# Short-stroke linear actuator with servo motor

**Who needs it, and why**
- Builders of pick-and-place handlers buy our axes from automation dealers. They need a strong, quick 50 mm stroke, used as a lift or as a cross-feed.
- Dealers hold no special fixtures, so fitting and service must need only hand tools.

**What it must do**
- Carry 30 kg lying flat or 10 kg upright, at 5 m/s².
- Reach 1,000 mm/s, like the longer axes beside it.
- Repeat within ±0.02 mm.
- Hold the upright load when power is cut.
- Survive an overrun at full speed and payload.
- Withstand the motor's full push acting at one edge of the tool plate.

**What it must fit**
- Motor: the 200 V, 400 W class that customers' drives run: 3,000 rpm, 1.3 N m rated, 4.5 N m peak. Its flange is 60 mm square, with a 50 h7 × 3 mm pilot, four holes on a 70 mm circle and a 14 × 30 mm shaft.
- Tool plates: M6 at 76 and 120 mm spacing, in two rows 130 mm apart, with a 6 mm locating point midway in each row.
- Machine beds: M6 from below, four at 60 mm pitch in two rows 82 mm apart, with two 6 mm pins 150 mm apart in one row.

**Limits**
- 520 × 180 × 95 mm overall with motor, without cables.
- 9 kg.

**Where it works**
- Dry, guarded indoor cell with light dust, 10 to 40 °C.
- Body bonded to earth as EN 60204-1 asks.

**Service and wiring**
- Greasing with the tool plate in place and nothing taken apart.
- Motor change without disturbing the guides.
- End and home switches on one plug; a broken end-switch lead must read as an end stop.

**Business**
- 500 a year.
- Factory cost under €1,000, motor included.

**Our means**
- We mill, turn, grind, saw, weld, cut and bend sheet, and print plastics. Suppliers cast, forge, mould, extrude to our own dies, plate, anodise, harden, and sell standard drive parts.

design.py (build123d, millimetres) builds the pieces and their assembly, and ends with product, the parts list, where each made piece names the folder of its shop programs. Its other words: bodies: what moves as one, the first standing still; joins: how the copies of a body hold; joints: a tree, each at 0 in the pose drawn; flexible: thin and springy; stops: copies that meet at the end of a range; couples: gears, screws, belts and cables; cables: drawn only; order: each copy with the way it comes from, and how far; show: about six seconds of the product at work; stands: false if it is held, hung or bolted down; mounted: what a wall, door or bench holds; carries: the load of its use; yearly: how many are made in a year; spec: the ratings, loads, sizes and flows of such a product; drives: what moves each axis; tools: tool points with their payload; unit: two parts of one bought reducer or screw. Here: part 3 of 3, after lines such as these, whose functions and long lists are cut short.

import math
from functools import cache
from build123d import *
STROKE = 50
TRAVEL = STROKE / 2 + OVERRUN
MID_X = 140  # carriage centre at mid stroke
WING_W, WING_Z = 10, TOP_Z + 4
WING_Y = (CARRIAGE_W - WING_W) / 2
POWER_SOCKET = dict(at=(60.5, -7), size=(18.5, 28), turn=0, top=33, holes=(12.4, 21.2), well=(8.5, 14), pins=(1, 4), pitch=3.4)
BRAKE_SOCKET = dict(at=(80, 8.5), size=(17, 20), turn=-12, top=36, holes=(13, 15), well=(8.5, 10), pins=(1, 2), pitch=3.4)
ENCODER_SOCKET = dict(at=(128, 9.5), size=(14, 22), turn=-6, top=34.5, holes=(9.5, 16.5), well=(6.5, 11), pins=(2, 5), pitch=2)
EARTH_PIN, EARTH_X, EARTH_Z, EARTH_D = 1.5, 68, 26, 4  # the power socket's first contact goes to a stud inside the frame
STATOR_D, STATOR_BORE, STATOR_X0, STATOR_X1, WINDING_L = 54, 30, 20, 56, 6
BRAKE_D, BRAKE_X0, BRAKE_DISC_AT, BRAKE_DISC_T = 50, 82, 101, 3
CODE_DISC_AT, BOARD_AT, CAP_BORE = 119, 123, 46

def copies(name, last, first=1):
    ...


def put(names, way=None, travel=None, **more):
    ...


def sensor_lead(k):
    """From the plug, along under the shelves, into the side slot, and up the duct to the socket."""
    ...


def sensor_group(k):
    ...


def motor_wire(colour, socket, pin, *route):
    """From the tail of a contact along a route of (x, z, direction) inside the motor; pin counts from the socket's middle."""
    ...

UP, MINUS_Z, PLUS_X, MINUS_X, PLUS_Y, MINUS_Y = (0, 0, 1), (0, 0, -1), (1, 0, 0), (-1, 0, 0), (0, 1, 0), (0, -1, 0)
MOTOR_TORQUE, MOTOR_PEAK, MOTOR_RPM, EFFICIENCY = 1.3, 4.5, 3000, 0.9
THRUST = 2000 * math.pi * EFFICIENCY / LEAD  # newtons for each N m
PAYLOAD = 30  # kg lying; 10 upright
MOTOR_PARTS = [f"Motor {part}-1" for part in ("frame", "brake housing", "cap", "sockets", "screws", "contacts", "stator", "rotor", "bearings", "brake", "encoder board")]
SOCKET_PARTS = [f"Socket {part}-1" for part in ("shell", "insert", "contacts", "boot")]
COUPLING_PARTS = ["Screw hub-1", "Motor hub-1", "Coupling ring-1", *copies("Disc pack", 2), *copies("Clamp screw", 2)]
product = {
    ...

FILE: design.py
    "tools": [{"on": "Carriage-1", "at": [MID_X, 0, WING_Z], "payload_kg": PAYLOAD}],  # at 5 m/s2 this takes 0.73 N m lying, and 10 kg upright 0.8 N m
    "stands": False,  # at work it is bolted down from below, inside a guarded cell: the wings run in open slots
    "mounted": ["Base-1"],
    "carries": [{"on": ["Carriage-1"], "newtons": 10 * PAYLOAD}],
    # The servo drive, the 24 V supply and the stop button stand in a cabinet; their cables end at the four sockets.
    # Motor rail: drive output, three phases of 200 V, 2.6 A rated and 9.1 A peak, with earth: four-pin socket on the motor frame.
    #   A 10 A breaker and the drive's overload model protect it.
    # Brake rail: 24 V 0.33 A through the drive's brake relay, with a surge absorber: two-pin socket on the brake housing.
    # Encoder rail: 5 V 0.1 A, battery and serial pair from the drive's encoder port: socket on the motor cap.
    # Sensor rail: 24 V 45 mA behind a 0.5 A fuse. Each lead has three cores, each on a contact of its own in the M12 socket: pins 1 to 3 far limit,
    #   4 to 6 home, 7 to 9 motor-end limit (24 V, 0 V, drive input). Each conducts while lit, so that a broken lead reads as a limit; home conducts past its edge.
    # Earth: the motor's frame through its power socket; the body through its own terminal, on bare metal and locked by its washers.
    # The stop button opens both safe-torque-off channels of the drive and drops the brake relay.
    "cables": [
        *[sensor_lead(k) for k in range(3)],
        # Wires inside the motor: earth to its stud in the frame, three phases, brake pair, and the encoder's cores as one
        motor_wire("green and yellow", POWER_SOCKET, EARTH_PIN, (EARTH_X - EARTH_D / 2, EARTH_Z - 0.7, PLUS_X)),
        *[motor_wire(colour, POWER_SOCKET, EARTH_PIN - k, (63.5, 24.8, PLUS_X), (66.5, 21.5, MINUS_Z), (STATOR_X1 + WINDING_L, 18.5, MINUS_X))
          for k, colour in enumerate(("red", "white", "black"), 1)],
        *[motor_wire("yellow", BRAKE_SOCKET, pin, (78, 24, MINUS_Z), (BRAKE_X0, 20, PLUS_X)) for pin in (-0.5, 0.5)],
        motor_wire("grey", ENCODER_SOCKET, 0, (128.5, 19, MINUS_Z), (BOARD_AT + 1.6, 15, MINUS_X)),
    ],
    # Screws in metal go in with medium thread locker, except those of the pane and the earth terminal.
    # Each rail is pushed against its shoulder and tightened before the carriage goes on.
    # Two of the ball nut's screws go in finger-tight on the bench. With the carriage on and run to the far buffers, the other two follow
    #   through the far block, and a 150 mm driver torques all four there.
    # The sensor leads are laid into duct and side slot from the open end, just before the motor plate closes it.
    # The motor's hub is tightened through the window once the motor is on; its screw is listed where it goes in
    "order": [
        put("Base-1"),
        put(copies("Dowel", 4), UP, 40),
        put(["Rail-1", *copies("Guide block", 2)], UP, 40),
        put(["Rail-2", *copies("Guide block", 4, 3)], UP, 40),
        put([f"Rail screw-{k}" for k in (1, 4, 5, 8)], UP, 45),
        put([f"Rail screw-{k}" for k in (2, 3, 6, 7)], UP, 45, aside={f"Guide block-{k}": [(-1) ** k * TRAVEL, 0, 0] for k in range(1, 5)}),
        {"group": "fixed end", "steps": [
            put("Bearing housing-1"),
            put(["Fixed outer ring-1", "Fixed inner ring-1"], PLUS_X, 85),
            put(["Fixed outer ring-2", "Fixed inner ring-2"], PLUS_X, 85),
            put("Retainer-1", PLUS_X, 70),
            put(copies("Retainer screw", 4), MINUS_X, 30),
            *[put([f"Buffer-{k}", f"Buffer stud-{k}"], MINUS_X, 15) for k in (3, 4)],
            put("Dowel-7", PLUS_X, 15)]},
        {"group": "far end", "steps": [
            put("Far block-1"),
            *[put([f"Buffer-{k}", f"Buffer stud-{k}"], PLUS_X, 15) for k in (1, 2)],
            put(copies("Dowel", 6, 5), MINUS_X, 15)]},
        {"group": "lock nut", "steps": [put("Lock nut-1"), put(["Set screw-1", "Set screw tip-1"], MINUS_Z, 10)]},
        {"group": "drive screw", "steps": [
            put(["Ball screw-1", "Ball nut-1"]),
            put("Nut housing-1", PLUS_X, 150),
            put(["Nut screw-2", "Nut screw-4"], MINUS_X, 25),
            put("Grease pipe-1", PLUS_Y, 12),
            put("Grease nipple-1", PLUS_Y, 12),
            put("Collar-1", PLUS_X, 50),
            put("@fixed end", PLUS_X, 60),
            put("Collar-2", PLUS_X, 65),
            put("@lock nut", PLUS_X, 60),
            put(COUPLING_PARTS, PLUS_X, 55),
            put(["Far inner ring-1", "Far outer ring-1"], MINUS_X, 15),
            put("Circlip-1", MINUS_X, 8),
            put("@far end", MINUS_X, 30)]},
        put("@drive screw", UP, 60),
        put(copies("Foot screw", 6), UP, 60),
        {"group": "table", "steps": [put("Carriage-1"), put("Wing dowel-1", UP, 15)]},
        put("@table", UP, 45),
        put(copies("Block screw", 16), UP, 40),
        put(copies("Saddle screw", 4), UP, 25),
        put(["Nut screw-1", "Nut screw-3"], MINUS_X, 145),
        put("End plate-1", MINUS_X, 15),
        put(copies("End screw", 4), MINUS_X, 20),
        put(copies("Slot nut", 6), PLUS_X, 270),
        {"group": "motor end", "steps": [put("Motor plate-1"), put(SOCKET_PARTS, MINUS_X, 20), put("Socket nut-1", PLUS_X, 10)]},
        put("@motor end", PLUS_X, 25),
        put(copies("Plate screw", 4) + copies("End screw", 6, 5), PLUS_X, 20),
        put(MOTOR_PARTS, PLUS_X, 40),
        *[put([f"Flange screw-{k}", f"Flange washer-{k}"], PLUS_X, 150) for k in range(1, 5)],
        put("Side plate-1", MINUS_Y, 20),
        put("Side plate-2", PLUS_Y, 20),
        put(copies("Side screw", 4), MINUS_Y, 15),
        put(copies("Side screw", 8, 5), PLUS_Y, 15),
        put("Earth serrated washer-1", PLUS_Y, 10),
        put(["Earth screw-1", "Earth spring washer-1", "Earth washer-1"], PLUS_Y, 15),
        *[step for k in (1, 2, 3) for step in (sensor_group(k), put(f"@sensor {k}", MINUS_Y, 20))],
        put(copies("Small screw", 6), MINUS_Y, 30),
        put("Slot strip-1", MINUS_Y, 10),
        put("Flag spacer-1", MINUS_Y, 10),
        put("Flag-1", UP, 60),
        put(copies("Flag screw", 2), MINUS_Y, 20),
        put("Cover-1", UP, 25),
        put(copies("Cover screw", 4), UP, 20),
        put("Pane-1", UP, 10),
        put(copies("Pane screw", 4), UP, 15),
    ],
    "show": [
        {"move": {"slide": -STROKE / 2}, "seconds": 1},
        {"move": {"slide": STROKE / 2}, "seconds": 1.5},
        {"move": {"slide": -STROKE / 2}, "seconds": 1},
        {"move": {"slide": STROKE / 2}, "seconds": 1},
        {"move": {"slide": 0}, "seconds": 1.5},
    ],
    "spec": {
        "size": [467, None, None],
        "grams": 7500,
        "volts": 200,
        "watts": 400,
        "mates": [["Motor plate-1", "PCD 70"], ["Carriage-1", "M6"], ["Base-1", "M6"]],
        "loads": [{"on": "Carriage-1", "newtons": round(MOTOR_PEAK * THRUST), "way": [1, 0, 0], "at": [MID_X, WING_Y, WING_Z]}, {"joint": "screw", "newton_metres": MOTOR_PEAK}],
    },
}
